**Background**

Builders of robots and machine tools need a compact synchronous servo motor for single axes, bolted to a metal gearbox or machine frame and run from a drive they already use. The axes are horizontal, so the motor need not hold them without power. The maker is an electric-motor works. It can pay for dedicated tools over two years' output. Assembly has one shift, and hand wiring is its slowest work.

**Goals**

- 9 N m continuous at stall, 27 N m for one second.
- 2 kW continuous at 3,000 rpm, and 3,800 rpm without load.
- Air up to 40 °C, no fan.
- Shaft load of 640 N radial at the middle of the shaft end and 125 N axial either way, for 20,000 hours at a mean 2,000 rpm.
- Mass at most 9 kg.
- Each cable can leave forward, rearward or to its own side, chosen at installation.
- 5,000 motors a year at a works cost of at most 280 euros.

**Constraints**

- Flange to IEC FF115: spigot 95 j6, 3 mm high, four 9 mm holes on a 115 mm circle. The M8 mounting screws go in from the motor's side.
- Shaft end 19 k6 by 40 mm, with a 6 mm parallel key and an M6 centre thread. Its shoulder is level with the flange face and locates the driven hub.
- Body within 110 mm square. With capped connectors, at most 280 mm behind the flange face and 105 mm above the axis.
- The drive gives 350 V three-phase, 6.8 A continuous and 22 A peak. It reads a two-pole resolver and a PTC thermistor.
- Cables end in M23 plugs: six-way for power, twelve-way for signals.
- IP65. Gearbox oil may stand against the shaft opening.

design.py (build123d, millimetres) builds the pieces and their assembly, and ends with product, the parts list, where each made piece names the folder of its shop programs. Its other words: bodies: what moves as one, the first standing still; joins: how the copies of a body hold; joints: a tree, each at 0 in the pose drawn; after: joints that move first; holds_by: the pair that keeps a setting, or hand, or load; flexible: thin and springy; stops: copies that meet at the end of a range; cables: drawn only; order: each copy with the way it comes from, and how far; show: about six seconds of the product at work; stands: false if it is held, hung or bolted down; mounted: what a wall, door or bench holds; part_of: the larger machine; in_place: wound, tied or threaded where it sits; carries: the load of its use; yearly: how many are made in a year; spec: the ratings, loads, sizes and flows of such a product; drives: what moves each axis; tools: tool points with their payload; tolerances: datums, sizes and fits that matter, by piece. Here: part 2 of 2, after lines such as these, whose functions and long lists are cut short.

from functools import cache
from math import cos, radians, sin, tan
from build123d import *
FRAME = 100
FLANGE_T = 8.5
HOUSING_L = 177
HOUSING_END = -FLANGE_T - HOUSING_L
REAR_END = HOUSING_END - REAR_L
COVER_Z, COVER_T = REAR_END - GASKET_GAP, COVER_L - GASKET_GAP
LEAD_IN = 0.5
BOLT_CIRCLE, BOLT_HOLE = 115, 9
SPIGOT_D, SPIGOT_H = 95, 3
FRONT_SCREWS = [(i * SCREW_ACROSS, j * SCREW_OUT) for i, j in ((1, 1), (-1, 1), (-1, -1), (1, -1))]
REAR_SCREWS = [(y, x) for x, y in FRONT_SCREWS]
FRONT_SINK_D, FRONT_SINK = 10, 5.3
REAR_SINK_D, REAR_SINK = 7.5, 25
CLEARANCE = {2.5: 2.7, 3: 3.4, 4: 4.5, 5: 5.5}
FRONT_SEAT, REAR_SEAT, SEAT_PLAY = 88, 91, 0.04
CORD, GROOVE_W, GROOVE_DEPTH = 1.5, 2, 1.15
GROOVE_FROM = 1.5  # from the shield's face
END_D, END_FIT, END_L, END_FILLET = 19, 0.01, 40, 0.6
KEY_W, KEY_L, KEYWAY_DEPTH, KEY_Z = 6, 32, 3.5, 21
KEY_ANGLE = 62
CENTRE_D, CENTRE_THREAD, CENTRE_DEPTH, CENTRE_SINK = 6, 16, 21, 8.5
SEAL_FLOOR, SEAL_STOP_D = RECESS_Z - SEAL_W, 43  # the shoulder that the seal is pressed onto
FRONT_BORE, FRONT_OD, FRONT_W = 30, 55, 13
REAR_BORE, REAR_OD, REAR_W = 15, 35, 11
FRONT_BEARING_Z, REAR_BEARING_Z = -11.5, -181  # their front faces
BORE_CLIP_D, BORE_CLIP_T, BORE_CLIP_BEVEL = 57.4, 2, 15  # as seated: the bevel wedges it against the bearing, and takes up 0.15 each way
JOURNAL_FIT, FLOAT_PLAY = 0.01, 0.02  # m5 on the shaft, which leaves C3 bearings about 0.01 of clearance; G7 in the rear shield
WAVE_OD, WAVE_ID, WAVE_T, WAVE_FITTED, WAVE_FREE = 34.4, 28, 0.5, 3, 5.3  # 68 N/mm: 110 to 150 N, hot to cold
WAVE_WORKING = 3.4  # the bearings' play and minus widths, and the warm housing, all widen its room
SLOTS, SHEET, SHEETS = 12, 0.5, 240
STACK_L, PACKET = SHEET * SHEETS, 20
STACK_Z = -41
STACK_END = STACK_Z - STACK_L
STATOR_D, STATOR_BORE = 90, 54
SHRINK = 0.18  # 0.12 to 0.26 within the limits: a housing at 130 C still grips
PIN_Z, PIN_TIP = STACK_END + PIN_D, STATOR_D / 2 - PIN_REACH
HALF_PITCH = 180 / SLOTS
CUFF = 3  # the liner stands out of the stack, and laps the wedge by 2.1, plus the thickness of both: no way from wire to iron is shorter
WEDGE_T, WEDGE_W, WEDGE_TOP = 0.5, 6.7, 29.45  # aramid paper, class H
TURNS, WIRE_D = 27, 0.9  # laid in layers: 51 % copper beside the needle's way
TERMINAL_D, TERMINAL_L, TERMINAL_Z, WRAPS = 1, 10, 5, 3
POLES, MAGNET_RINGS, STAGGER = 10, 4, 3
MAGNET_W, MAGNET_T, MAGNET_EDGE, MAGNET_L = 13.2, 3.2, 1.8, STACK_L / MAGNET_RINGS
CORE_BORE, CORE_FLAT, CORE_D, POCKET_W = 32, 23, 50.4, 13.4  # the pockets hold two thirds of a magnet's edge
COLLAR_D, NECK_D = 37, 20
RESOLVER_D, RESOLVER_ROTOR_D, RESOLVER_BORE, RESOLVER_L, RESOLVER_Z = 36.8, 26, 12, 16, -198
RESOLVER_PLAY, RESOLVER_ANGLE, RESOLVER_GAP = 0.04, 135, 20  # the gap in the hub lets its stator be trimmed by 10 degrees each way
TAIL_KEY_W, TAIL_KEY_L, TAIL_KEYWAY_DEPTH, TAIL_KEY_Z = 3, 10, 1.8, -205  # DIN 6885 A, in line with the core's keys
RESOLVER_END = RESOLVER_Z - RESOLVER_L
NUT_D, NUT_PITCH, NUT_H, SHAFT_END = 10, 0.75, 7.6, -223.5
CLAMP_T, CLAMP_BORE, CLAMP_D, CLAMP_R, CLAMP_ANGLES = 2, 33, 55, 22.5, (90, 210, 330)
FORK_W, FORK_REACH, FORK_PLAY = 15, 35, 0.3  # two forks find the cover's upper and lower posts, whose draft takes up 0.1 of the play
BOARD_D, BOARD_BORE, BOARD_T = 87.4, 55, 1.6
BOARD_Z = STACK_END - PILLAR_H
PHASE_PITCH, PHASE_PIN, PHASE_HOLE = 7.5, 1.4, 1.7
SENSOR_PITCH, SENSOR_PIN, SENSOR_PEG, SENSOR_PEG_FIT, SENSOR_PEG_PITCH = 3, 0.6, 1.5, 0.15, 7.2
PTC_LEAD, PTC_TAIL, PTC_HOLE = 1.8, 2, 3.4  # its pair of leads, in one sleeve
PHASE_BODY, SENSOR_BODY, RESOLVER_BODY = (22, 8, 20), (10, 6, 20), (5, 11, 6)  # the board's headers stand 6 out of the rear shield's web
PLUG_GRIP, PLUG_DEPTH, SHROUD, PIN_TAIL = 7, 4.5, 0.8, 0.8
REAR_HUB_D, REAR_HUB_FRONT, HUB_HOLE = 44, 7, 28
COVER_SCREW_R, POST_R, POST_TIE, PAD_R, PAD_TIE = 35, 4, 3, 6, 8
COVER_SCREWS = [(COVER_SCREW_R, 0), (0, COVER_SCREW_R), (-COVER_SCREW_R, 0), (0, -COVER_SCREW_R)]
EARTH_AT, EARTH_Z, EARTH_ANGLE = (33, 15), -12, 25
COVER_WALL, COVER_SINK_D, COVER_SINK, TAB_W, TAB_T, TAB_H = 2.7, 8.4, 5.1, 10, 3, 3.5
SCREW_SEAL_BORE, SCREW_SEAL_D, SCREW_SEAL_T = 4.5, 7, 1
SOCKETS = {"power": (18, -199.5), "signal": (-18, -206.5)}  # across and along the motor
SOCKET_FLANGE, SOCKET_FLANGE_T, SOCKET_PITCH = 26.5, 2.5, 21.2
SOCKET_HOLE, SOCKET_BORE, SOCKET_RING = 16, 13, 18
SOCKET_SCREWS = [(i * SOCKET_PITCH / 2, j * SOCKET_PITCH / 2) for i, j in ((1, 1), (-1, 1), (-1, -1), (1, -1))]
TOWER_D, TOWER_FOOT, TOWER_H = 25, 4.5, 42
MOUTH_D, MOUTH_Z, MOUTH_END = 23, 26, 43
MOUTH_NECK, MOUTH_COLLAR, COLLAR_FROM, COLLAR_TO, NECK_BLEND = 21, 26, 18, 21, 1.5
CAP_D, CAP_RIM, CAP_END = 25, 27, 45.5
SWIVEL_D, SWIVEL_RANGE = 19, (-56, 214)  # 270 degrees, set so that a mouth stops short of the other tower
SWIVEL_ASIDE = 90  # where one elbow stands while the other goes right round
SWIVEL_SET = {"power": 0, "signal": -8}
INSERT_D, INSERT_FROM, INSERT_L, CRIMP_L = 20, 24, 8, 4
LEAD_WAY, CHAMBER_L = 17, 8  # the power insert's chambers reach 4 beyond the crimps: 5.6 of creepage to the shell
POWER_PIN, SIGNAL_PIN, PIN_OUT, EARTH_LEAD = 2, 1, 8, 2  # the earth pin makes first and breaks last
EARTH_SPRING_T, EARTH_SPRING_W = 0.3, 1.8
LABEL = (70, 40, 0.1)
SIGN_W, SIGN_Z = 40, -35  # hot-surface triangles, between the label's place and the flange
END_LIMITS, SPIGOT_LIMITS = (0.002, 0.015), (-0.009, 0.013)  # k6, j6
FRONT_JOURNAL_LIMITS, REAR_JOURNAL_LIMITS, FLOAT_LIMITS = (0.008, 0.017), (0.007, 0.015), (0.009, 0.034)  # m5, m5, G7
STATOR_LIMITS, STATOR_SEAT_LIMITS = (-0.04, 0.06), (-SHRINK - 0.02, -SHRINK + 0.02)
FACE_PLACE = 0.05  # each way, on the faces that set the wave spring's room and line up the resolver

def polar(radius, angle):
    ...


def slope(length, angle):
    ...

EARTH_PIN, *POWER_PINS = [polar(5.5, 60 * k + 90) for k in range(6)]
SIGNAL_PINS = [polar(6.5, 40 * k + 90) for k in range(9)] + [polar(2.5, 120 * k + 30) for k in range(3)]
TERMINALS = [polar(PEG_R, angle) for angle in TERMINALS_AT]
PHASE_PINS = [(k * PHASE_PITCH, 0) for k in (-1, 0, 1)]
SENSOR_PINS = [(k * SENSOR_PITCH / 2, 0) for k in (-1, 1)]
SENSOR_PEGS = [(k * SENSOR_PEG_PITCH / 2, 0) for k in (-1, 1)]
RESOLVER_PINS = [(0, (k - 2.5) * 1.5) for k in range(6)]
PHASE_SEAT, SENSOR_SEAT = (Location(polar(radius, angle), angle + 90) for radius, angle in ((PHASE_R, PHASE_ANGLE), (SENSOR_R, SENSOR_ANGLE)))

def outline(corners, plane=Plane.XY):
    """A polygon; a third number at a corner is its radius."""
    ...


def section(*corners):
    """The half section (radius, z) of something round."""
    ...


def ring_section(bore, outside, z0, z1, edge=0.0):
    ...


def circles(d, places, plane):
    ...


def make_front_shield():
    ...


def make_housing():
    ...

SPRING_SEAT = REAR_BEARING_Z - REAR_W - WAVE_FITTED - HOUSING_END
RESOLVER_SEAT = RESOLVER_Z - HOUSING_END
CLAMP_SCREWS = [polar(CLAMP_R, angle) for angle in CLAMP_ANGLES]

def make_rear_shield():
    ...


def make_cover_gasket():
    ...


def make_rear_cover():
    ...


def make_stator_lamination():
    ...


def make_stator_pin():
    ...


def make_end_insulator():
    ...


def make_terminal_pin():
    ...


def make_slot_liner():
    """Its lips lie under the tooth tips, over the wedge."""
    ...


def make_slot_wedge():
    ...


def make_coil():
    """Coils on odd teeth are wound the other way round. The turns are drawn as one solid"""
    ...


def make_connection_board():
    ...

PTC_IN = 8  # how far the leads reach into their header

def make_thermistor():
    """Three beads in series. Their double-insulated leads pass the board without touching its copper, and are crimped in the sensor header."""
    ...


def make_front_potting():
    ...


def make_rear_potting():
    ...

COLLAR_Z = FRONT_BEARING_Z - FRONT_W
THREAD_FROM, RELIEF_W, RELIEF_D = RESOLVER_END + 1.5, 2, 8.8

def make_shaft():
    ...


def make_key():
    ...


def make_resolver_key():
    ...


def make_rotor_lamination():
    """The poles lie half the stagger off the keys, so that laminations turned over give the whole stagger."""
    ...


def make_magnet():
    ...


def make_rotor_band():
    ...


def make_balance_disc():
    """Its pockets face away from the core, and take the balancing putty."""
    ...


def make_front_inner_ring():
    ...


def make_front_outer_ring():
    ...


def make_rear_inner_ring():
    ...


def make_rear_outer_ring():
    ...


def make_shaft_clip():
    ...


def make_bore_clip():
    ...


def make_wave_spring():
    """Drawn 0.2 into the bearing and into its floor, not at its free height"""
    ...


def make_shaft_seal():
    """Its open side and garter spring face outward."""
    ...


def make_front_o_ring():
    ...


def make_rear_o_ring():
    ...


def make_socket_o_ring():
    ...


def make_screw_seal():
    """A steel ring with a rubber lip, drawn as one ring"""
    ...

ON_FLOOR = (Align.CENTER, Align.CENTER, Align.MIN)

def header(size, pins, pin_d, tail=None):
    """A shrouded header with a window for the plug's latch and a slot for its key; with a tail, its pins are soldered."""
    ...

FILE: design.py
def plug(size, pins, pin_d):
    """It stands on the header's floor. A squeeze on the tail of its latch lifts the hook."""
    long, wide, high = size
    floor, top = high - PLUG_DEPTH, high + PLUG_GRIP
    face, arm = long / 2 - SHROUD - 0.05, long / 2 + 0.1
    with BuildPart() as part:
        with Locations((0, 0, floor)):
            Box(2 * face, wide - 2 * SHROUD - 0.1, top - floor, align=ON_FLOOR)
        chamfer(part.faces().sort_by(Axis.Z)[0].edges(), 0.3)
        extrude(outline([
            (face, high + 0.5), (arm, high + 0.5), (arm, high - 1.55), (arm - 0.55, high - 1.55), (arm - 0.55, high - 1.8), (arm, high - 2.9),
            (arm + 0.8, high - 2.9), (arm + 0.8, top), (arm, top), (arm, high + 1.3), (face, high + 1.3)], Plane.XZ), amount=1.3, both=True)
        with Locations((-face, wide / 5, floor + 1)):
            Box(1.2, 1, PLUG_DEPTH - 1, align=ON_FLOOR)
        extrude(circles(pin_d, pins, Plane.XY), amount=high - 1, mode=Mode.SUBTRACT)
    return part.part


def make_phase_header():
    return header(PHASE_BODY, PHASE_PINS, PHASE_PIN, BOARD_T + PIN_TAIL)


def make_phase_plug():
    return plug(PHASE_BODY, PHASE_PINS, PHASE_PIN)


def make_sensor_header():
    """It only stands on the board, on two plastic pegs; its contacts lie 8 above it."""
    housing = header(SENSOR_BODY, SENSOR_PINS, SENSOR_PIN)
    with BuildPart() as part:
        add(housing)
        Cylinder(PTC_TAIL / 2, PTC_IN, align=ON_FLOOR, mode=Mode.SUBTRACT)
        extrude(circles(SENSOR_PEG + SENSOR_PEG_FIT, SENSOR_PEGS, Plane.XY), amount=-BOARD_T)  # round over their crush ribs
        chamfer(part.edges().group_by(Axis.Z)[0], 0.4)
    return part.part


def make_sensor_plug():
    return plug(SENSOR_BODY, SENSOR_PINS, SENSOR_PIN)


def make_resolver_plug():
    return plug(RESOLVER_BODY, RESOLVER_PINS, SENSOR_PIN)


RESOLVER_HEADER = Location((RESOLVER_D / 2 - 1, 0, 6), (0, 90, 0))


def make_resolver_stator():
    socket = header(RESOLVER_BODY, RESOLVER_PINS, SENSOR_PIN)
    with BuildPart() as stator:
        revolve(ring_section(RESOLVER_ROTOR_D + 0.6, RESOLVER_D, 0, RESOLVER_L, 0.4), Axis.Z)
        with Locations(RESOLVER_HEADER):
            add(socket)
    return stator.part


def make_resolver_rotor():
    with BuildPart() as rotor:
        revolve(ring_section(RESOLVER_BORE, RESOLVER_ROTOR_D, 0, RESOLVER_L, 0.3), Axis.Z)
        Box(RESOLVER_BORE / 2 + TAIL_KEY_W - TAIL_KEYWAY_DEPTH + 0.2, TAIL_KEY_W + 0.02, RESOLVER_L, align=(Align.MIN, Align.CENTER, Align.MIN), mode=Mode.SUBTRACT)
    return rotor.part


def make_resolver_clamp():
    with BuildPart() as clamp:
        with BuildSketch() as plate:
            Circle(CLAMP_D / 2)
            Rectangle(FORK_W, 2 * FORK_REACH)
            with PolarLocations(COVER_SCREW_R, 2, 90):
                Circle(POST_R + FORK_PLAY, mode=Mode.SUBTRACT)
            fillet(plate.vertices().filter_by(lambda corner: abs(corner.X) > POST_R and abs(corner.Y) > CLAMP_R), CLAMP_T / 2)
            Circle(CLAMP_BORE / 2, mode=Mode.SUBTRACT)
            with Locations(*CLAMP_SCREWS):
                Circle(CLEARANCE[3] / 2, mode=Mode.SUBTRACT)
        extrude(amount=CLAMP_T)
    return clamp.part


LUG_T, LUG_L, LUG_BARREL = 0.8, 15, 3.6


def make_earth_lug():
    with BuildPart() as lug:
        with BuildSketch():
            Circle(4)
            Rectangle(LUG_BARREL - 0.6, LUG_L - 4, align=(Align.CENTER, Align.MIN))
            Circle(4.3 / 2, mode=Mode.SUBTRACT)
        extrude(amount=LUG_T)
        extrude(circles(LUG_BARREL, [(0, LUG_BARREL / 2 - 0.1)], Plane.XZ.offset(-LUG_L)), amount=7)
    return lug.part


def make_lock_washer():
    with BuildPart() as washer:
        revolve(ring_section(4.3, 9, 0, 0.5), Axis.Z)
    return washer.part


# ---------------------------------------------------------------- sockets

ALONG_MOUTH = Plane((0, 0, MOUTH_Z), x_dir=(0, 1, 0), z_dir=(1, 0, 0))
STOP_ANGLE, STOP_ARC = 90, 20


def stop_sector(start, angle, play):
    with BuildPart() as sector:
        revolve(ring_section(SWIVEL_D - 1, SWIVEL_D + 2 + 2 * play, TOWER_FOOT - 1, TOWER_FOOT + 2 + play).rotate(Axis.Z, start), Axis.Z, angle)
    return sector.part


def make_socket_base():
    neck, stop = SWIVEL_D / 2 - 0.03, stop_sector(STOP_ANGLE, STOP_ARC, 0)
    with BuildPart() as base:
        with BuildSketch():
            RectangleRounded(SOCKET_FLANGE, SOCKET_FLANGE, 2.6)
        extrude(amount=SOCKET_FLANGE_T)
        # Pilot, collar and the swivel's neck with its retaining bead
        pilot = SOCKET_HOLE / 2 - 0.1
        revolve(section(
            (0, -2), (pilot - LEAD_IN, -2), (pilot, -1.5), (pilot, 1), (TOWER_D / 2 - 0.5, 1), (TOWER_D / 2 - 0.5, TOWER_FOOT), (neck, TOWER_FOOT),
            (neck, 10), (neck + 0.8, 10), (neck + 0.8, 11.5), (neck, 11.5), (neck, 13), (0, 13)), Axis.Z)
        add(stop)
        revolve(ring_section(SOCKET_RING + CORD - GROOVE_W, SOCKET_RING + CORD + GROOVE_W, 0, GROOVE_DEPTH), Axis.Z, mode=Mode.SUBTRACT)
        Hole(SOCKET_BORE / 2)
        with Locations(*SOCKET_SCREWS):
            Hole(CLEARANCE[2.5] / 2)
    return base.part


def make_socket_elbow():
    tower, swivel, mouth = TOWER_D / 2, SWIVEL_D / 2, MOUTH_D / 2
    track = stop_sector(STOP_ANGLE - SWIVEL_RANGE[1], STOP_ARC + SWIVEL_RANGE[1] - SWIVEL_RANGE[0], 0.1)
    along = Plane.XZ.shift_origin((0, 0, MOUTH_Z))
    axis = Axis((0, 0, MOUTH_Z), (1, 0, 0))
    with BuildPart() as elbow:
        revolve(section((0, TOWER_FOOT), (tower, TOWER_FOOT), (tower, TOWER_H, 1.2), (0, TOWER_H)), Axis.Z)
        revolve(outline([
            (0, 0), (0, MOUTH_NECK / 2), (COLLAR_FROM, MOUTH_NECK / 2, 1.5), (COLLAR_FROM, MOUTH_COLLAR / 2, 0.8), (COLLAR_TO, MOUTH_COLLAR / 2), (COLLAR_TO, mouth),
            (MOUTH_END - 0.6, mouth), (MOUTH_END, mouth - 0.6), (MOUTH_END, 0)], along), axis)
        fillet(elbow.edges().filter_by(GeomType.BSPLINE), NECK_BLEND)
        # Swivel seat, lead way and the insert's seat with its key
        revolve(section(
            (0, TOWER_FOOT), (swivel, TOWER_FOOT), (swivel, 9.97), (swivel + 0.9, 9.97), (swivel + 0.9, 11.6), (swivel, 11.6),
            (swivel, TOWER_H - 3), (0, TOWER_H - 3)), Axis.Z, mode=Mode.SUBTRACT)
        add(track, mode=Mode.SUBTRACT)
        revolve(outline([(0, 0), (0, LEAD_WAY / 2), (INSERT_FROM, LEAD_WAY / 2), (INSERT_FROM, INSERT_D / 2), (MOUTH_END, INSERT_D / 2), (MOUTH_END, 0)], along), axis, mode=Mode.SUBTRACT)
        with Locations((INSERT_FROM, 0, MOUTH_Z + INSERT_D / 2)):
            Box(MOUTH_END - INSERT_FROM - 2, 1.8, 1.8, align=(Align.MIN, Align.CENTER, Align.CENTER))
    return elbow.part


def insert(pins, pin_d):
    with BuildPart() as part:
        with BuildSketch():
            Circle(INSERT_D / 2)
            with Locations((0, INSERT_D / 2)):
                Rectangle(2, 2, mode=Mode.SUBTRACT)
            with Locations(*pins):
                Circle(pin_d / 2, mode=Mode.SUBTRACT)
        extrude(amount=INSERT_L)
        extrude(circles(pin_d + 0.8, pins, Plane.XY), amount=INSERT_L - 2, mode=Mode.SUBTRACT)
    return part.part


def contact(pin_d, out=PIN_OUT):
    barrel, pin, tip = pin_d / 2 + 0.4, pin_d / 2, INSERT_L + out
    with BuildPart() as part:
        revolve(section((0, -CRIMP_L), (barrel, -CRIMP_L), (barrel, INSERT_L - 2), (pin, INSERT_L - 2), (pin, tip - pin), (pin / 2, tip), (0, tip)), Axis.Z)
    return part.part


def make_power_insert():
    """Each live crimp lies in a chamber of its own; the earth contact's is open toward the shell."""
    disc = insert([EARTH_PIN, *POWER_PINS], POWER_PIN)
    with BuildPart() as part:
        add(disc)
        with BuildSketch():
            Circle(LEAD_WAY / 2 - 0.1)
            with Locations(*POWER_PINS):
                Circle(POWER_PIN / 2 + 0.4, mode=Mode.SUBTRACT)
            with Locations((0, LEAD_WAY / 2)):
                SlotCenterToCenter(LEAD_WAY - 2 * EARTH_PIN[1], POWER_PIN + 1.8, rotation=90, mode=Mode.SUBTRACT)
        extrude(amount=-CHAMBER_L)
    return part.part


def make_signal_insert():
    return insert(SIGNAL_PINS, SIGNAL_PIN)


def make_power_contact():
    return contact(POWER_PIN)


def make_earth_contact():
    return contact(POWER_PIN, PIN_OUT + EARTH_LEAD)


def make_earth_spring():
    """It grips the earth contact, and its tongue is drawn 0.2 into the elbow's bare bore."""
    barrel, crown = POWER_PIN / 2 + 0.4, LEAD_WAY / 2 - EARTH_PIN[1] + 0.2
    back = [(barrel + EARTH_SPRING_T + 0.05, -0.5), (barrel + EARTH_SPRING_T + 0.05, -2), (crown, -6.5), (crown - 0.6, 0.2 - CHAMBER_L)]
    with BuildPart() as spring:
        revolve(ring_section(2 * barrel, 2 * (barrel + EARTH_SPRING_T), -2, 0), Axis.Z)
        extrude(outline(back + [(y - EARTH_SPRING_T, z) for y, z in back[::-1]], Plane.YZ), amount=EARTH_SPRING_W / 2, both=True)
    return spring.part


def make_signal_contact():
    return contact(SIGNAL_PIN)


def make_lead_sleeve():
    """It keeps the leads together and off the swivel's edges."""
    with BuildPart() as sleeve:
        revolve(ring_section(SOCKET_BORE - 1, SOCKET_BORE + 0.4, -4, 14), Axis.Z)
    return sleeve.part


def make_socket_cap():
    skirt, rim, bore = CAP_D / 2, CAP_RIM / 2, MOUTH_D / 2 - 0.15
    with BuildPart() as cap:
        revolve(section(
            (bore + 0.3, COLLAR_TO), (skirt, COLLAR_TO), (skirt, CAP_END - 6), (rim, CAP_END - 4, 1), (rim, CAP_END, 1), (rim - 3, CAP_END), (rim - 3.5, CAP_END - 1.2),
            (0, CAP_END - 1.2), (0, MOUTH_END + 0.3), (bore, MOUTH_END + 0.3), (bore, COLLAR_TO + 1)), Axis.Z)
    return cap.part


def make_rating_label():
    with BuildPart() as label:
        with BuildSketch():
            RectangleRounded(*LABEL[:2], 2)
        extrude(amount=LABEL[2])
    return label.part


def make_warning_sign():
    side, top = SIGN_W / 2, slope(SIGN_W / 2, 60) / 2
    with BuildPart() as sign:
        extrude(outline([(-side, -top, 2), (side, -top, 2), (0, top, 2)]), amount=LABEL[2], dir=(0, 0, 1))
    return sign.part


# ---------------------------------------------------------------- screws and nut


def cap_screw(d, length, head, key):
    """ISO 4762."""
    with BuildPart() as screw:
        revolve(section((0, -length), (0.38 * d, -length), (d / 2, 0.12 * d - length), (d / 2, 0), (head / 2, 0), (head / 2, 0.9 * d), (head / 2 - 0.08 * d, d), (0, d)), Axis.Z)
        with BuildSketch(Plane.XY.offset(d)):
            RegularPolygon(key / 2, 6, major_radius=False)
        extrude(amount=-0.55 * d, mode=Mode.SUBTRACT)
    return screw.part


def make_front_screw():
    return cap_screw(5, 16, 8.5, 4)


def make_shield_screw():
    return cap_screw(4, 20, 7, 3)


def make_cover_screw():
    return cap_screw(4, 12, 7, 3)


def make_earth_screw():
    return cap_screw(4, 8, 7, 3)


def make_clamp_screw():
    return cap_screw(3, 8, 5.5, 2.5)


def make_socket_screw():
    return cap_screw(2.5, 6, 4.5, 2)


def make_resolver_nut():
    """Slotted, with a locking collar: the shaft turns both ways."""
    with BuildPart() as nut:
        revolve(section((NUT_D / 2, 0), (8.2, 0), (9, 0.8), (9, 5), (7, 5), (7, NUT_H, 1), (NUT_D / 2, NUT_H)), Axis.Z)
        with PolarLocations(7.5, 4):
            Box(3, 3, NUT_H, align=(Align.MIN, Align.CENTER, Align.MIN), mode=Mode.SUBTRACT)
    return nut.part


# ---------------------------------------------------------------- places

MOTOR = Plane((0, 0, FRAME / 2), x_dir=(0, 1, 0), z_dir=(1, 0, 0)).location
ROTOR = MOTOR * Rot(Z=KEY_ANGLE)
OVER = Rot(Y=180)


def fixed(z, x=0.0, y=0.0):
    return MOTOR * Pos(x, y, z)


def turning(z):
    return ROTOR * Pos(Z=z)


COVER_SEATS = [fixed(COVER_Z - COVER_T + COVER_SINK, *place) * OVER for place in COVER_SCREWS]
SHIELD_SEATS = [fixed(REAR_END + REAR_SINK, *place) * OVER for place in REAR_SCREWS]
STACK_REAR, BOARD = fixed(STACK_END) * OVER, fixed(BOARD_Z) * OVER
PHASE_HEADER, SENSOR_HEADER = (BOARD * seat * Pos(Z=BOARD_T) for seat in (PHASE_SEAT, SENSOR_SEAT))
RESOLVER = fixed(RESOLVER_END) * Rot(Z=RESOLVER_ANGLE)
EARTH = fixed(HOUSING_END + EARTH_Z, *EARTH_AT) * OVER * Rot(Z=-EARTH_ANGLE)
SOCKET_BASES = [Location((z, x, FRAME), turn) for (x, z), turn in zip(SOCKETS.values(), (0, 180))]
POWER, SIGNAL = (base * Rot(Z=turn) for base, turn in zip(SOCKET_BASES, SWIVEL_SET.values()))
POWER_INSERT, SIGNAL_INSERT = (socket * ALONG_MOUTH.location * Pos(Z=INSERT_FROM) for socket in (POWER, SIGNAL))
TEETH = [Rot(Z=360 / SLOTS * k) for k in range(SLOTS)]
GAPS = [tooth * Rot(Z=HALF_PITCH) for tooth in TEETH]

if __name__ == "__main__":
    stator_lamination, rotor_lamination, magnet = make_stator_lamination(), make_rotor_lamination(), make_magnet()
    insulator, liner, wedge, coil, disc = make_end_insulator(), make_slot_liner(), make_slot_wedge(), make_coil(), make_balance_disc()
    base, elbow, cap, socket_ring, sleeve = make_socket_base(), make_socket_elbow(), make_socket_cap(), make_socket_o_ring(), make_lead_sleeve()
    power_contact, signal_contact, screw_seal, terminal_pin = make_power_contact(), make_signal_contact(), make_screw_seal(), make_terminal_pin()
    warning_sign = make_warning_sign()
    front_screw, shield_screw, cover_screw, clamp_screw, socket_screw = make_front_screw(), make_shield_screw(), make_cover_screw(), make_clamp_screw(), make_socket_screw()
    groove = GROOVE_FROM + GROOVE_W / 2
    assembly = Compound(children=[
        fixed(0) * make_front_shield(),  # Front shield-1
        fixed(-FLANGE_T) * make_housing(),  # Housing-1
        fixed(HOUSING_END) * make_rear_shield(),  # Rear shield-1
        fixed(COVER_Z) * make_cover_gasket(),  # Cover gasket-1
        fixed(COVER_Z) * make_rear_cover(),  # Rear cover-1
        fixed(-FLANGE_T - groove) * make_front_o_ring(),  # Front O-ring-1
        fixed(HOUSING_END + groove) * make_rear_o_ring(),  # Rear O-ring-1
        *[fixed(-FRONT_SINK, *place) * front_screw for place in FRONT_SCREWS],  # Front screw
        *[seat * Pos(Z=SCREW_SEAL_T) * shield_screw for seat in SHIELD_SEATS],  # Shield screw
        *[seat * screw_seal for seat in (*COVER_SEATS, *SHIELD_SEATS)],  # Screw seal
        *[seat * Pos(Z=SCREW_SEAL_T) * cover_screw for seat in COVER_SEATS],  # Cover screw
        fixed(-FLANGE_T - HOUSING_L / 2, FRAME / 2) * Rot(Y=90) * make_rating_label(),  # Rating label-1
        *[fixed(SIGN_Z, side * FRAME / 2) * Rot(Y=side * 90) * warning_sign for side in (1, -1)],  # Warning sign
        *[fixed(STACK_Z - SHEET * (k + 1)) * stator_lamination for k in range(SHEETS)],  # Stator lamination
        fixed(PIN_Z, 0, -PIN_TIP) * Rot(X=90) * make_stator_pin(),  # Stator pin-1
        fixed(STACK_Z) * insulator,  # End insulator-1
        STACK_REAR * insulator,  # End insulator-2
        *[STACK_REAR * Pos(*place, TERMINAL_Z) * terminal_pin for place in TERMINALS],  # Terminal pin
        *[fixed(STACK_END - CUFF) * gap * liner for gap in GAPS],  # Slot liner
        *[fixed(STACK_Z) * tooth * coil for tooth in TEETH],  # Coil
        *[fixed(STACK_Z - STACK_L / 2) * gap * Pos(X=WEDGE_TOP) * Rot(Y=90) * wedge for gap in GAPS],  # Slot wedge
        STACK_REAR * make_thermistor(),  # Thermistor-1
        BOARD * make_connection_board(),  # Connection board-1
        PHASE_HEADER * make_phase_header(),  # Phase header-1
        PHASE_HEADER * make_phase_plug(),  # Phase plug-1
        SENSOR_HEADER * make_sensor_header(),  # Sensor header-1
        SENSOR_HEADER * make_sensor_plug(),  # Sensor plug-1
        fixed(STACK_Z) * make_front_potting(),  # Front potting-1
        STACK_REAR * make_rear_potting(),  # Rear potting-1
        turning(0) * make_shaft(),  # Shaft-1
        turning(KEY_Z) * Pos(X=END_D / 2 - KEYWAY_DEPTH) * Rot(Y=90) * make_key(),  # Key-1
        *[turning(STACK_Z - SHEET * (k + 1)) * rotor_lamination for k in range(SHEETS // 2)],  # Rotor lamination
        *[turning(STACK_Z - SHEET * k) * Rot(X=180) * rotor_lamination for k in range(SHEETS // 2, SHEETS)],  # Rotor lamination
        *[turning(STACK_Z - MAGNET_L * (ring + 1)) * Rot(Z=360 / POLES * k + STAGGER / 2 - STAGGER * (ring >= MAGNET_RINGS / 2)) * Pos(X=CORE_FLAT) * magnet for ring in range(MAGNET_RINGS) for k in range(POLES)],  # Magnet
        turning(STACK_END) * make_rotor_band(),  # Rotor band-1
        turning(STACK_Z) * disc,  # Balance disc-1
        turning(STACK_END) * OVER * disc,  # Balance disc-2
        turning(COLLAR_Z) * make_front_inner_ring(),  # Front inner ring-1
        fixed(COLLAR_Z) * make_front_outer_ring(),  # Front outer ring-1
        turning(FRONT_BEARING_Z) * make_shaft_clip(),  # Shaft clip-1
        fixed(COLLAR_Z - BORE_CLIP_T) * make_bore_clip(),  # Bore clip-1
        fixed(SEAL_FLOOR) * make_shaft_seal(),  # Shaft seal-1
        turning(REAR_BEARING_Z - REAR_W) * make_rear_inner_ring(),  # Rear inner ring-1
        fixed(REAR_BEARING_Z - REAR_W) * make_rear_outer_ring(),  # Rear outer ring-1
        fixed(REAR_BEARING_Z - REAR_W - WAVE_FITTED / 2) * make_wave_spring(),  # Wave spring-1
        turning(TAIL_KEY_Z) * Pos(X=RESOLVER_BORE / 2 - TAIL_KEYWAY_DEPTH) * Rot(Y=90) * make_resolver_key(),  # Resolver key-1
        turning(RESOLVER_END) * make_resolver_rotor(),  # Resolver rotor-1
        turning(RESOLVER_END) * OVER * make_resolver_nut(),  # Resolver nut-1
        RESOLVER * make_resolver_stator(),  # Resolver stator-1
        RESOLVER * RESOLVER_HEADER * make_resolver_plug(),  # Resolver plug-1
        fixed(RESOLVER_END - CLAMP_T) * make_resolver_clamp(),  # Resolver clamp-1
        *[fixed(RESOLVER_END - CLAMP_T, *place) * OVER * clamp_screw for place in CLAMP_SCREWS],  # Clamp screw
        EARTH * make_earth_lug(),  # Earth lug-1
        EARTH * Pos(Z=LUG_T) * make_lock_washer(),  # Lock washer-1
        EARTH * Pos(Z=LUG_T + 0.5) * make_earth_screw(),  # Earth screw-1
        *[socket * Pos(Z=GROOVE_DEPTH / 2) * socket_ring for socket in SOCKET_BASES],  # Socket O-ring
        *[socket * base for socket in SOCKET_BASES],  # Socket base
        *[socket * elbow for socket in (POWER, SIGNAL)],  # Socket elbow
        *[socket * sleeve for socket in SOCKET_BASES],  # Lead sleeve
        *[socket * Pos(*place, SOCKET_FLANGE_T) * socket_screw for socket in SOCKET_BASES for place in SOCKET_SCREWS],  # Socket screw
        POWER_INSERT * make_power_insert(),  # Power insert-1
        SIGNAL_INSERT * make_signal_insert(),  # Signal insert-1
        *[POWER_INSERT * Pos(*place) * power_contact for place in POWER_PINS],  # Power contact
        POWER_INSERT * Pos(*EARTH_PIN) * make_earth_contact(),  # Earth contact-1
        POWER_INSERT * Pos(*EARTH_PIN) * make_earth_spring(),  # Earth spring-1
        *[SIGNAL_INSERT * Pos(*place) * signal_contact for place in SIGNAL_PINS],  # Signal contact
        *[socket * ALONG_MOUTH.location * cap for socket in (POWER, SIGNAL)],  # Socket cap
    ])


def copies(piece, count, first=1):
    return [f"{piece}-{k}" for k in range(first, first + count)]


def spot(place, x=0.0, y=0.0, z=0.0):
    return [round(v, 5) for v in (place * Pos(x, y, z)).position]


def way(place, x, y, z):
    return [round(a - b, 5) for a, b in zip(spot(place, x, y, z), spot(place))]


def lead(name, socket, pin, start, d, colour):
    """A wire from its start in the motor, up through a socket's swivel, to the crimp of one contact."""
    across, up = pin
    riser = (-0.65 * up, 0.65 * across)
    return {"d": d, "finish": f"{colour} plastic", "through": [
        *[["frame", at, toward] for at, toward in start],
        ["frame", spot(socket, *riser, -3), UP],
        [f"{name} socket", spot(socket, *riser, 12), UP],
        [f"{name} socket", spot(socket, 14, across, MOUTH_Z + up), way(socket, 1, 0, 0)],
        [f"{name} socket", spot(socket, INSERT_FROM - CRIMP_L, across, MOUTH_Z + up), way(socket, 1, 0, 0)]]}


def leaves(place, size, pin):
    """Where a wire leaves its plug."""
    return [(spot(place, *pin, size[2] + PLUG_GRIP), way(place, 0, 0, 1))]


def passes(x, y, z, heading=90):
    """A point of a wire's way through the rear shield's room."""
    return [(spot(MOTOR, x, y, z), way(MOTOR, *polar(1, heading), 0))]


def put(names, side, travel):
    return {"put": names if isinstance(names, list) else [names], "from": side, "travel": travel}


def fit(nominal, z, limits, drawn_over=0.0):
    """A round face with its limits, counted from its size as drawn."""
    return {"at": [-(nominal + drawn_over) / 2, 0, z], "size": [round(limit - drawn_over, 3) for limit in limits]}


def on_face(bore, outside, z):
    """A point of the plane face between two diameters."""
    return [-(bore + outside) / 4, 0, z]


def placed(bore, outside, z):
    return {"at": on_face(bore, outside, z), "place": FACE_PLACE}


def stacking(name, sheets):
    """Laminations leave the die in packets, and the packets are stacked."""
    packets = {f"{name} packet {k // PACKET + 1}": sheets[k:k + PACKET] for k in range(0, len(sheets), PACKET)}
    groups = [{"group": packet, "steps": [{"put": layers[:1]}, *[put(sheet, REAR, 1) for sheet in layers[1:]]]} for packet, layers in packets.items()]
    return [*groups, *[put(f"@{packet}", REAR, 1) for packet in packets]]


FRONT, REAR, UP, DOWN = [1, 0, 0], [-1, 0, 0], [0, 0, 1], [0, 0, -1]
STATOR_STACK, ROTOR_STACK, MAGNETS = copies("Stator lamination", SHEETS), copies("Rotor lamination", SHEETS), copies("Magnet", POLES * MAGNET_RINGS)
COILS, LINERS, WEDGES = copies("Coil", SLOTS), copies("Slot liner", SLOTS), copies("Slot wedge", SLOTS)
POWER_CONTACTS, SIGNAL_CONTACTS = copies("Power contact", len(POWER_PINS)), copies("Signal contact", len(SIGNAL_PINS))
TERMINAL_PINS, SCREW_SEALS = copies("Terminal pin", len(TERMINALS)), copies("Screw seal", 8)
BLACK = "#121212 paint"
FRONT_BEARING = "deep groove ball bearing 6006-2RS C3, 30 x 55 x 13, FKM seals, high-temperature polyurea grease"
REAR_BEARING = "deep groove ball bearing 6202-2RS C3, 15 x 35 x 11, FKM seals, high-temperature polyurea grease"
# The board's leads climb between the hub and the cover's posts, which leaves them slack enough to lift a socket off
PHASE_WAYS = [
    passes(29.5, -5.5, -214, 100) + passes(26.5, 10, -206.5, 115),
    passes(24.5, -14, -211, 80) + passes(17.5, 16.5, -204.5, 140),
    passes(25.5, -16, -213, 60) + passes(29, 11, -211, 45)]
SENSOR_WAYS = [passes(-24.5, -17.5, -207.5, 100) + passes(-27, 23.5, -203, 65), passes(-27, -19, -206.5, 95) + passes(-23, 16.5, -201, 55)]
SOCKET = "M23 angled swivel socket housing with friction swivel, IP67"
RESOLVER_UNIT = "two-pole hollow-shaft resolver with keyway, size 15, 7 V 10 kHz"

product = {
    "name": "Synchronous servo motor, 9 N m, 3800 rpm, B5 flange",
    "yearly": 5000,
    "part_of": "robot or machine axis",
    "stands": False,
    "mounted": ["Front shield-1"],
    "pieces": {
        "Front shield": {"folder": "front_shield", "material": "aluminium A380", "finish": "aluminium"},  # the masked flange face; the rim and the corners' backs take the body's paint
        "Housing": {"folder": "housing", "material": "aluminium 6063-T6", "finish": BLACK},
        "Rear shield": {"folder": "rear_shield", "material": "aluminium A380", "finish": BLACK},
        "Rear cover": {"folder": "rear_cover", "material": "aluminium A380", "finish": BLACK},
        "Cover gasket": {"folder": "cover_gasket", "material": "foam", "finish": "black rubber"},
        "Stator lamination": {"folder": "stator_lamination", "material": "electrical steel M400-50A", "finish": "steel"},
        "End insulator": {"folder": "end_insulator", "material": "PPS-GF40", "finish": "#e8dcc0 plastic"},  # good for 200 C, and V0 by nature
        "Slot liner": {"folder": "slot_liner", "material": "PPSU", "finish": "#e0c890 plastic"},
        "Slot wedge": {"folder": "slot_wedge", "material": "aramid paper", "finish": "#e0c890 plastic"},  # class H, 180 C
        "Connection board": {"folder": "connection_board", "material": "FR4", "finish": "green plastic"},
        "Shaft": {"folder": "shaft", "material": "steel C45", "finish": "steel", "threads": [
            {"male": True, "d": NUT_D, "pitch": NUT_PITCH, "from": [0, 0, SHAFT_END], "to": [0, 0, THREAD_FROM - RELIEF_W]},
            {"male": False, "d": CENTRE_D, "pitch": 1, "from": [0, 0, END_L], "to": [0, 0, END_L - CENTRE_THREAD]}]},
        "Rotor lamination": {"folder": "rotor_lamination", "material": "electrical steel M400-50A", "finish": "steel"},
        "Balance disc": {"folder": "balance_disc", "material": "mild steel S235", "finish": "steel"},
        "Resolver clamp": {"folder": "resolver_clamp", "material": "structural steel S355", "finish": "zinc steel"},
        "Coil": {"bought": f"enamelled copper winding wire {WIRE_D}, class H, {TURNS} turns", "material": "copper", "finish": "copper", "grams": 44},
        "Terminal pin": {"bought": "tinned bobbin terminal pin 1 x 10, barbed", "material": "copper", "finish": "tin"},
        "Front potting": {"bought": "two-part epoxy potting resin, class F", "material": "epoxy", "finish": "clear", "grams": 70},

        "Rear potting": {"bought": "two-part epoxy potting resin, class F, poured", "material": "epoxy", "finish": "clear", "grams": 100},
        "Stator pin": {"bought": "ISO2338 4x6"},
        "Thermistor": {"bought": "triple PTC thermistor 150 C, DIN 44082, with leads, reinforced insulation 4 kV", "finish": "blue plastic", "grams": 1},
        "Magnet": {"bought": "NdFeB arched magnet N45UH, 13.2 x 3.2 x 30, oriented through its thickness, unmagnetised", "material": "NdFeB", "finish": "nickel", "grams": 8.1},
        "Rotor band": {"bought": "resin-impregnated glass banding tape, two layers", "material": "glass fibre", "finish": "#d9d2a8 plastic", "grams": 11},
        "Key": {"bought": "parallel key DIN 6885 A 6 x 6 x 32", "material": "steel", "finish": "steel", "grams": 8.6},
        "Resolver key": {"bought": "parallel key DIN 6885 A 3 x 3 x 10", "material": "steel", "finish": "steel", "grams": 0.7},
        "Front inner ring": {"bought": FRONT_BEARING, "material": "steel", "finish": "steel", "grams": 38},
        "Front outer ring": {"bought": FRONT_BEARING, "material": "steel", "finish": "steel", "grams": 80},
        "Rear inner ring": {"bought": REAR_BEARING, "material": "steel", "finish": "steel", "grams": 14},
        "Rear outer ring": {"bought": REAR_BEARING, "material": "steel", "finish": "steel", "grams": 31},
        "Shaft clip": {"bought": "circlip DIN 471 30 x 1.5", "material": "spring steel", "finish": "blackened steel", "flexible": True},
        "Bore clip": {"bought": "bevelled circlip for bores, 55 x 2, 15 degrees", "material": "spring steel", "finish": "blackened steel", "flexible": True},
        "Wave spring": {"bought": f"bearing preload wave spring for bore 35, {WAVE_FREE} free, 130 N at {WAVE_WORKING} mm", "material": "spring steel", "finish": "blackened steel", "flexible": True},
        "Shaft seal": {"bought": "radial shaft seal DIN 3760 A 30 x 47 x 7, FKM", "material": "rubber FKM", "finish": "black rubber", "grams": 12},
        "Front O-ring": {"bought": "ORING 85x1.5", "material": "rubber FKM"},
        "Rear O-ring": {"bought": "ORING 88x1.5", "material": "rubber FKM"},
        "Socket O-ring": {"bought": "ORING 18x1.5", "material": "rubber FKM"},
        "Screw seal": {"bought": "self-centring bonded seal M4, 4.5 x 7 x 1, FKM lip", "material": "steel", "finish": "zinc steel"},
        "Resolver stator": {"bought": RESOLVER_UNIT, "material": "steel", "finish": "steel", "grams": 45},
        "Resolver rotor": {"bought": RESOLVER_UNIT, "material": "steel", "finish": "copper", "grams": 35},
        "Resolver nut": {"bought": "all-metal self-locking slotted nut M10 x 0.75", "material": "steel", "finish": "zinc steel",
                         "threads": [{"male": False, "d": NUT_D, "pitch": NUT_PITCH, "from": [0, 0, 0], "to": [0, 0, NUT_H]}]},
        "Resolver plug": {"bought": "keyed connector plug with crimp terminals, 6 ways, 1.5 pitch, 50 V 1 A, 150 C grade", "finish": "white plastic", "grams": 0.4},
        "Phase header": {"bought": "keyed raised board connector, 3 ways, 7.5 pitch, 630 V 30 A, 150 C grade", "finish": "white plastic", "grams": 5},
        "Phase plug": {"bought": "keyed connector plug with crimp terminals, 3 ways, 7.5 pitch, 630 V 30 A, 150 C grade", "finish": "orange plastic", "grams": 3},
        "Sensor header": {"bought": "keyed connector socket with crimp terminals and mounting pegs, 2 ways, 3 pitch, 250 V 3 A, 150 C grade", "finish": "white plastic", "grams": 1.2},
        "Sensor plug": {"bought": "keyed connector plug with crimp terminals, 2 ways, 3 pitch, 250 V 3 A, 150 C grade", "finish": "white plastic", "grams": 0.5},
        "Earth lug": {"bought": "crimp ring terminal M4, 1.5 mm2", "material": "copper", "finish": "tin"},
        "Lock washer": {"bought": "DIN137 M4"},
        "Socket base": {"bought": SOCKET, "material": "zinc", "finish": BLACK},
        "Socket elbow": {"bought": SOCKET, "material": "zinc", "finish": BLACK},
        "Power insert": {"bought": "M23 power insert with contact chambers, 5 ways and earth, 630 V 28 A", "material": "PA6-GF30 V0", "finish": "#4d7f96 plastic"},
        "Signal insert": {"bought": "M23 signal insert, 12 ways, 160 V 7 A", "material": "PA6-GF30 V0", "finish": "#4d7f96 plastic"},
        "Power contact": {"bought": "crimp pin contact 2 mm, 28 A", "material": "brass", "finish": "gold"},
        "Earth contact": {"bought": "leading earth crimp pin contact 2 mm, 28 A", "material": "brass", "finish": "gold"},
        "Earth spring": {"bought": "earthing clip of the M23 power insert", "material": "phosphor bronze", "finish": "tin", "flexible": True},
        "Signal contact": {"bought": "crimp pin contact 1 mm, 7 A", "material": "brass", "finish": "gold"},
        "Lead sleeve": {"bought": "silicone cable sleeve 12 x 0.7", "material": "silicone", "finish": "black rubber"},
        "Socket cap": {"bought": "push-on dust cap for M23 sockets", "material": "LDPE", "finish": "#d5d8d8 plastic", "flexible": True},
        "Rating label": {"bought": "self-adhesive polyester label 70 x 40", "material": "PET", "finish": "#c8c8c8 plastic"},
        "Warning sign": {"bought": "self-adhesive polyester hot-surface sign ISO 7010 W017, 40 wide, 150 C grade", "material": "PET", "finish": "#f2c200 plastic"},
        "Front screw": {"bought": "ISO4762 M5x16", "finish": "zinc steel"},
        "Shield screw": {"bought": "ISO4762 M4x20", "finish": "zinc steel"},
        "Cover screw": {"bought": "ISO4762 M4x12", "finish": "blackened steel"},
        "Earth screw": {"bought": "ISO4762 M4x8", "finish": "zinc steel"},
        "Clamp screw": {"bought": "ISO4762 M3x8", "finish": "zinc steel"},
        "Socket screw": {"bought": "ISO4762 M2.5x6", "finish": "blackened steel"},
    },
    "bodies": {
        "frame": ["Housing-1"],
        "rotor": ["Shaft-1", "Key-1", *ROTOR_STACK, *MAGNETS, "Rotor band-1", *copies("Balance disc", 2), "Front inner ring-1", "Shaft clip-1", "Rear inner ring-1", "Resolver key-1", "Resolver rotor-1", "Resolver nut-1"],
        "power socket": ["Socket elbow-1", "Power insert-1", *POWER_CONTACTS, "Earth contact-1", "Earth spring-1", "Socket cap-1"],
        "signal socket": ["Socket elbow-2", "Signal insert-1", *SIGNAL_CONTACTS, "Socket cap-2"],
    },
    "joins": [
        # Both stacks are bonded by their baking varnish; the stator is shrunk into the housing
        *[[a, b, "glue"] for stack in (STATOR_STACK, ROTOR_STACK) for a, b in zip(stack, stack[1:])],
        *[[sheet, "Housing-1", "press"] for sheet in STATOR_STACK],
        ["Stator pin-1", "Housing-1", "press"],  # 0.5 deep; sealant fills the rest of its hole
        *[[piece, "Shaft-1", "glue"] for piece in (*ROTOR_STACK, *copies("Balance disc", 2))],
        # One vacuum potting fills the slots and bonds all that lies in them; only its two ends are drawn
        ["End insulator-1", STATOR_STACK[0], "glue"], ["End insulator-2", STATOR_STACK[-1], "glue"],
        *[[piece, coil, "glue"] for coil, liner, wedge in zip(COILS, LINERS, WEDGES) for piece in (liner, wedge, "Front potting-1", "Rear potting-1")],
        # Seen from the rear, the terminal pins run the other way round than the coils
        *[[pin, COILS[(SLOTS // 2 - (k + 1) // 2) % SLOTS], "solder"] for k, pin in enumerate(TERMINAL_PINS)],
        *[[pin, "End insulator-2", "press"] for pin in TERMINAL_PINS],
        *[[piece, "Connection board-1", "solder"] for piece in (*TERMINAL_PINS, "Phase header-1")],
        ["Sensor header-1", "Connection board-1", "press"], ["Thermistor-1", "Sensor header-1", "crimp"], ["Thermistor-1", "Rear potting-1", "glue"],
        *[[f"{end} potting-1", piece, "glue"] for k, end in ((1, "Front"), (2, "Rear")) for piece in ("Housing-1", f"End insulator-{k}")],
        ["Phase plug-1", "Phase header-1", "snap"], ["Sensor plug-1", "Sensor header-1", "snap"], ["Resolver plug-1", "Resolver stator-1", "snap"],
        *[[magnet, ROTOR_STACK[(2 * (k // POLES) + 1) * SHEETS // (2 * MAGNET_RINGS)], "glue"] for k, magnet in enumerate(MAGNETS)],
        ["Rotor band-1", MAGNETS[0], "tie"],
        *[[piece, "Shaft-1", "press"] for piece in ("Front inner ring-1", "Rear inner ring-1", "Key-1", "Resolver key-1")],
        ["Shaft clip-1", "Shaft-1", "snap"], ["Bore clip-1", "Front shield-1", "snap"], ["Shaft seal-1", "Front shield-1", "press"],
        # Inserts and contacts click into place; their barbs aren't drawn
        ["Power insert-1", "Socket elbow-1", "press"], ["Signal insert-1", "Socket elbow-2", "press"],
        *[[pin, "Power insert-1", "press"] for pin in (*POWER_CONTACTS, "Earth contact-1")], ["Earth spring-1", "Earth contact-1", "clamp"],
        *[[pin, "Signal insert-1", "press"] for pin in SIGNAL_CONTACTS],
        *[[f"Socket cap-{k}", f"Socket elbow-{k}", "press"] for k in (1, 2)],
        *[[f"Lead sleeve-{k}", f"Socket base-{k}", "press"] for k in (1, 2)],
        *[[label, "Housing-1", "glue"] for label in ("Rating label-1", *copies("Warning sign", 2))], ["Cover gasket-1", "Rear cover-1", "glue"],  # all are self-adhesive
    ],
    "joints": [
        {"name": "shaft", "type": "hinge", "on": "frame", "moves": "rotor", "at": spot(MOTOR), "axis": FRONT},
        *[{"name": f"{name} swivel", "type": "hinge", "on": "frame", "moves": f"{name} socket", "at": spot(SOCKET_BASES[k - 1], z=TOWER_FOOT), "axis": UP,
           "range": [end - SWIVEL_SET[name] for end in SWIVEL_RANGE], "after": {f"{other} swivel": SWIVEL_ASIDE - SWIVEL_SET[other] for other in SOCKETS if other != name},
           "holds_by": [f"Socket elbow-{k}", f"Socket base-{k}"]} for k, name in enumerate(SOCKETS, 1)],
    ],
    "stops": [{"joint": f"{name} swivel", "at": end - SWIVEL_SET[name], "between": [f"Socket elbow-{k}", f"Socket base-{k}"]} for k, name in enumerate(SOCKETS, 1) for end in SWIVEL_RANGE],
    # 108 turns a phase in star give 341 V at 3800 rpm and 1.5 N m/A cold. With the magnets at 110 C, 6.8 A give 9.1 N m, and 22 A, with the iron saturating, 27.6 N m.
    # Rated is the stall torque and speed the no-load speed; at 3000 rpm it gives about 6.5 N m
    "drives": [{"joint": "shaft", "by": ["Coil-1", "Magnet-1"], "rated": 9, "peak": 27, "speed": 3800 * 6, "brake": False}],
    "tools": [{"on": "Shaft-1", "at": spot(MOTOR, z=END_L / 2), "payload_kg": 65}],
    "carries": [{"on": ["Shaft-1"], "newtons": 640}],
    # Power: the external inverter gives 3 x 350 V, 6.8 A at stall and 22 A peak for 1 s, and holds the fuses, the overload limit and the stop circuit (safe torque off). There is no brake or fan.
    #   W, U, V: power contacts 2, 1, 5, 1.5 mm2 leads, phase plug, connection board, terminal pins, twelve coils in star. Contacts 3 and 4 are spare.
    #   Earth: the leading earth contact, 1.5 mm2 lead, ring terminal on the rear shield's earth boss; its spring earths the swivelling elbow.
    #   Housing, front shield, cover and socket bases are earthed through unpainted faces that their screws clamp.
    # Signal: the inverter's resolver input gives 7 V, 10 kHz, 50 mA, and its isolated thermistor input 2.5 V, 2 mA.
    #   Excitation, sine and cosine: six signal contacts, three pairs of 0.14 mm2, resolver plug.
    #   Thermistor: two signal contacts, one pair of 0.14 mm2, sensor plug and header, three beads in series. Reinforced insulation parts it from the phases all the way.
    # The rear shield reaches 125 C, so all leads have ETFE insulation, good for 150 C.
    # The signal pairs are twisted, and the plugs' terminals aren't drawn
    "cables": [
        *[lead("power", POWER, POWER_PINS[k], leaves(PHASE_HEADER, PHASE_BODY, pin) + lane, 2.4, colour)
          for k, pin, lane, colour in zip((1, 0, 4), PHASE_PINS, PHASE_WAYS, ("black", "red", "blue"))],
        lead("power", POWER, EARTH_PIN, [(spot(EARTH, 0, LUG_L, LUG_BARREL / 2 - 0.1), way(EARTH, 0, 1, 0))], 2.4, "#9bbf30"),
        *[lead("signal", SIGNAL, SIGNAL_PINS[k], leaves(RESOLVER * RESOLVER_HEADER, RESOLVER_BODY, pin), 1, colour)
          for k, pin, colour in zip((2, 1, 10, 9, 8, 7), RESOLVER_PINS, ("white", "brown", "red", "black", "yellow", "blue"))],
        *[lead("signal", SIGNAL, SIGNAL_PINS[k], leaves(SENSOR_HEADER, SENSOR_BODY, pin) + lane, 1, "grey") for k, pin, lane in zip((0, 3), SENSOR_PINS, SENSOR_WAYS)],
    ],
    # Every screw but the earth screw, which has a spring washer, is set with threadlocker
    "order": [
        {"group": "stator", "steps": [
            *stacking("stator", STATOR_STACK),
            put("End insulator-1", FRONT, 10), put("End insulator-2", REAR, 10),
            put(TERMINAL_PINS, REAR, 10),
            put(LINERS, REAR, 145),
            *[{"put": [coil], "in_place": "wound"} for coil in COILS],  # the winder begins and ends each on a pin; the wraps are dip-soldered
            put(WEDGES, REAR, 145),
            put("Thermistor-1", REAR, 10),
            {"group": "board", "steps": [{"put": ["Connection board-1"]}, put("Phase header-1", REAR, 10)]},
            put("@board", REAR, 15),
            put("Sensor header-1", REAR, 15)]},
        {"group": "rotor", "steps": [
            {"put": ["Shaft-1"]},
            put("Balance disc-1", REAR, 190),
            {"group": "rotor core", "steps": stacking("rotor", ROTOR_STACK)},
            put("@rotor core", REAR, 185),
            put("Balance disc-2", REAR, 70),
            *[put(magnet, way(ROTOR, *polar(1, 360 / POLES * k + STAGGER / 2 - STAGGER * (k >= len(MAGNETS) / 2)), 0), 10) for k, magnet in enumerate(MAGNETS)],
            {"put": ["Rotor band-1"], "in_place": "wound"},
            put("Resolver key-1", way(ROTOR, 1, 0, 0), 10),
            # A ten-pole fixture, clocked by the shaft end's keyway, now magnetises the rows: north outward on that keyway's side, then south and north in turn.
            # The rotor is then balanced with a half key, to G2.5
            put(["Rear inner ring-1", "Rear outer ring-1"], REAR, 50),
            {"group": "front shield", "steps": [
                {"put": ["Front shield-1"]}, put(["Front inner ring-1", "Front outer ring-1"], REAR, 25), put("Bore clip-1", REAR, 10), put("Front O-ring-1", REAR, 25)]},
            put("@front shield", FRONT, 75),
            put("Shaft clip-1", FRONT, 60), put("Shaft seal-1", FRONT, 55)]},
        {"put": ["Housing-1"]},
        put("Stator pin-1", DOWN, 10),
        put("@stator", REAR, 165),  # into the housing at 180 C, with 0.15 of play; the notch runs along the pin
        {"put": ["Front potting-1", "Rear potting-1"], "in_place": "poured"},
        put("@rotor", FRONT, 220),  # on a guide, which holds the tail until the rear shield comes
        put(copies("Front screw", 4), FRONT, 25),
        {"group": "rear shield", "steps": [{"put": ["Rear shield-1"]}, put("Rear O-ring-1", FRONT, 10), put("Wave spring-1", FRONT, 25)]},
        put("@rear shield", REAR, 50),
        put(SCREW_SEALS[4:], REAR, 30),
        put(copies("Shield screw", 4), REAR, 50),
        put(["Resolver rotor-1", "Resolver stator-1"], REAR, 30),  # the key sets its zero to within 3 degrees
        put("Resolver nut-1", REAR, 15),
        *[step for k, name, mouth, fittings in (
            (1, "Power", way(POWER, 1, 0, 0), ([*POWER_CONTACTS, "Earth contact-1"], "Earth spring-1")), (2, "Signal", way(SIGNAL, 1, 0, 0), (SIGNAL_CONTACTS,))) for step in (
            {"group": f"{name} socket", "steps": [
                {"put": [f"Socket base-{k}", f"Socket elbow-{k}"]},
                put(f"Lead sleeve-{k}", DOWN, 20), put(f"Socket O-ring-{k}", DOWN, 10),
                {"group": f"{name} insert", "steps": [{"put": [f"{name} insert-1"]}, *[put(pieces, [-v for v in mouth], 30) for pieces in fittings]]},
                put(f"@{name} insert", mouth, 30)]},
            put(f"@{name} socket", UP, 50))],
        # An elbow is swivelled aside to reach the screws under its mouth; here the screws slide in from the side
        *[{"put": [screw], "path": [[0, 0, 7], way(socket, 0, y, 0)]} for screw, (socket, y) in zip(copies("Socket screw", 8), [(socket, y) for socket in SOCKET_BASES for _, y in SOCKET_SCREWS])],
        put(["Phase plug-1", "Sensor plug-1"], REAR, 50),
        {"put": ["Resolver plug-1"], "path": [way(RESOLVER, 6, 0, 0), [-25, 0, 0]]},
        put("Earth lug-1", REAR, 25), put("Lock washer-1", REAR, 25), put("Earth screw-1", REAR, 30),
        put("Resolver clamp-1", REAR, 15),
        put(copies("Clamp screw", 3), REAR, 20),  # 0.3 N m, once the resolver's stator is turned to zero by its header, with direct current in two phases
        {"group": "cover", "steps": [{"put": ["Rear cover-1"]}, put("Cover gasket-1", FRONT, 10)]},
        put("@cover", REAR, 15),
        put(SCREW_SEALS[:4], REAR, 10),
        put(copies("Cover screw", 4), REAR, 20),
        put("Key-1", way(ROTOR, 1, 0, 0), 10),
        put("Rating label-1", [0, 1, 0], 5),
        put("Warning sign-1", [0, 1, 0], 5), put("Warning sign-2", [0, -1, 0], 5),
        put("Socket cap-1", way(POWER, 1, 0, 0), 30), put("Socket cap-2", way(SIGNAL, 1, 0, 0), 30),
    ],
    "show": [
        {"move": {"power swivel": 140, "signal swivel": 140}, "seconds": 1},
        {"move": {"power swivel": 0, "signal swivel": 0}, "seconds": 1},
        {"move": {"shaft": 90}, "seconds": 0.6},
        {"move": {"shaft": -90}, "seconds": 0.8},
        {"move": {"shaft": 1080}, "seconds": 3, "steady": True},
    ],
    "tolerances": {
        "Stator lamination": {"features": [fit(STATOR_D, SHEET / 2, STATOR_LIMITS)]},
        "Housing": {"features": [fit(STATOR_D, -HOUSING_L / 2, STATOR_SEAT_LIMITS, -SHRINK), placed(FRONT_SEAT, FRAME, 0)]},
        "Front shield": {"features": [fit(SPIGOT_D, SPIGOT_H / 2, SPIGOT_LIMITS), placed(SEAL_STOP_D, FRONT_OD, FRONT_BEARING_Z)]},
        "Rear shield": {"features": [fit(REAR_OD, 0, FLOAT_LIMITS, FLOAT_PLAY), placed(HUB_HOLE, REAR_OD, SPRING_SEAT), placed(HUB_HOLE, RESOLVER_D, RESOLVER_SEAT)]},
        "Shaft": {"datums": [on_face(FRONT_BORE, COLLAR_D, COLLAR_Z), [0, (FRONT_BORE + JOURNAL_FIT) / 2, COLLAR_Z + FRONT_W / 2]], "features": [
            fit(END_D, END_L / 2, END_LIMITS, END_FIT),
            fit(FRONT_BORE, COLLAR_Z + FRONT_W / 2, FRONT_JOURNAL_LIMITS, JOURNAL_FIT),
            fit(REAR_BORE, REAR_BEARING_Z - REAR_W / 2, REAR_JOURNAL_LIMITS, JOURNAL_FIT),
            placed(REAR_BORE, NECK_D, REAR_BEARING_Z), placed(RESOLVER_BORE, REAR_BORE, RESOLVER_Z)]},
    },
    "spec": {
        "grams": 8000,
        "volts": 350, "watts": 2000, "ip": 65,
        "mates": [["Front shield-1", f"PCD {BOLT_CIRCLE}"], ["Shaft-1", f"M{CENTRE_D}"]],
        "loads": [{"on": "Shaft-1", "newtons": 640, "way": [0, 0, -1], "at": spot(MOTOR, z=END_L / 2)}, {"joint": "shaft", "newton_metres": 27}],
    },
}
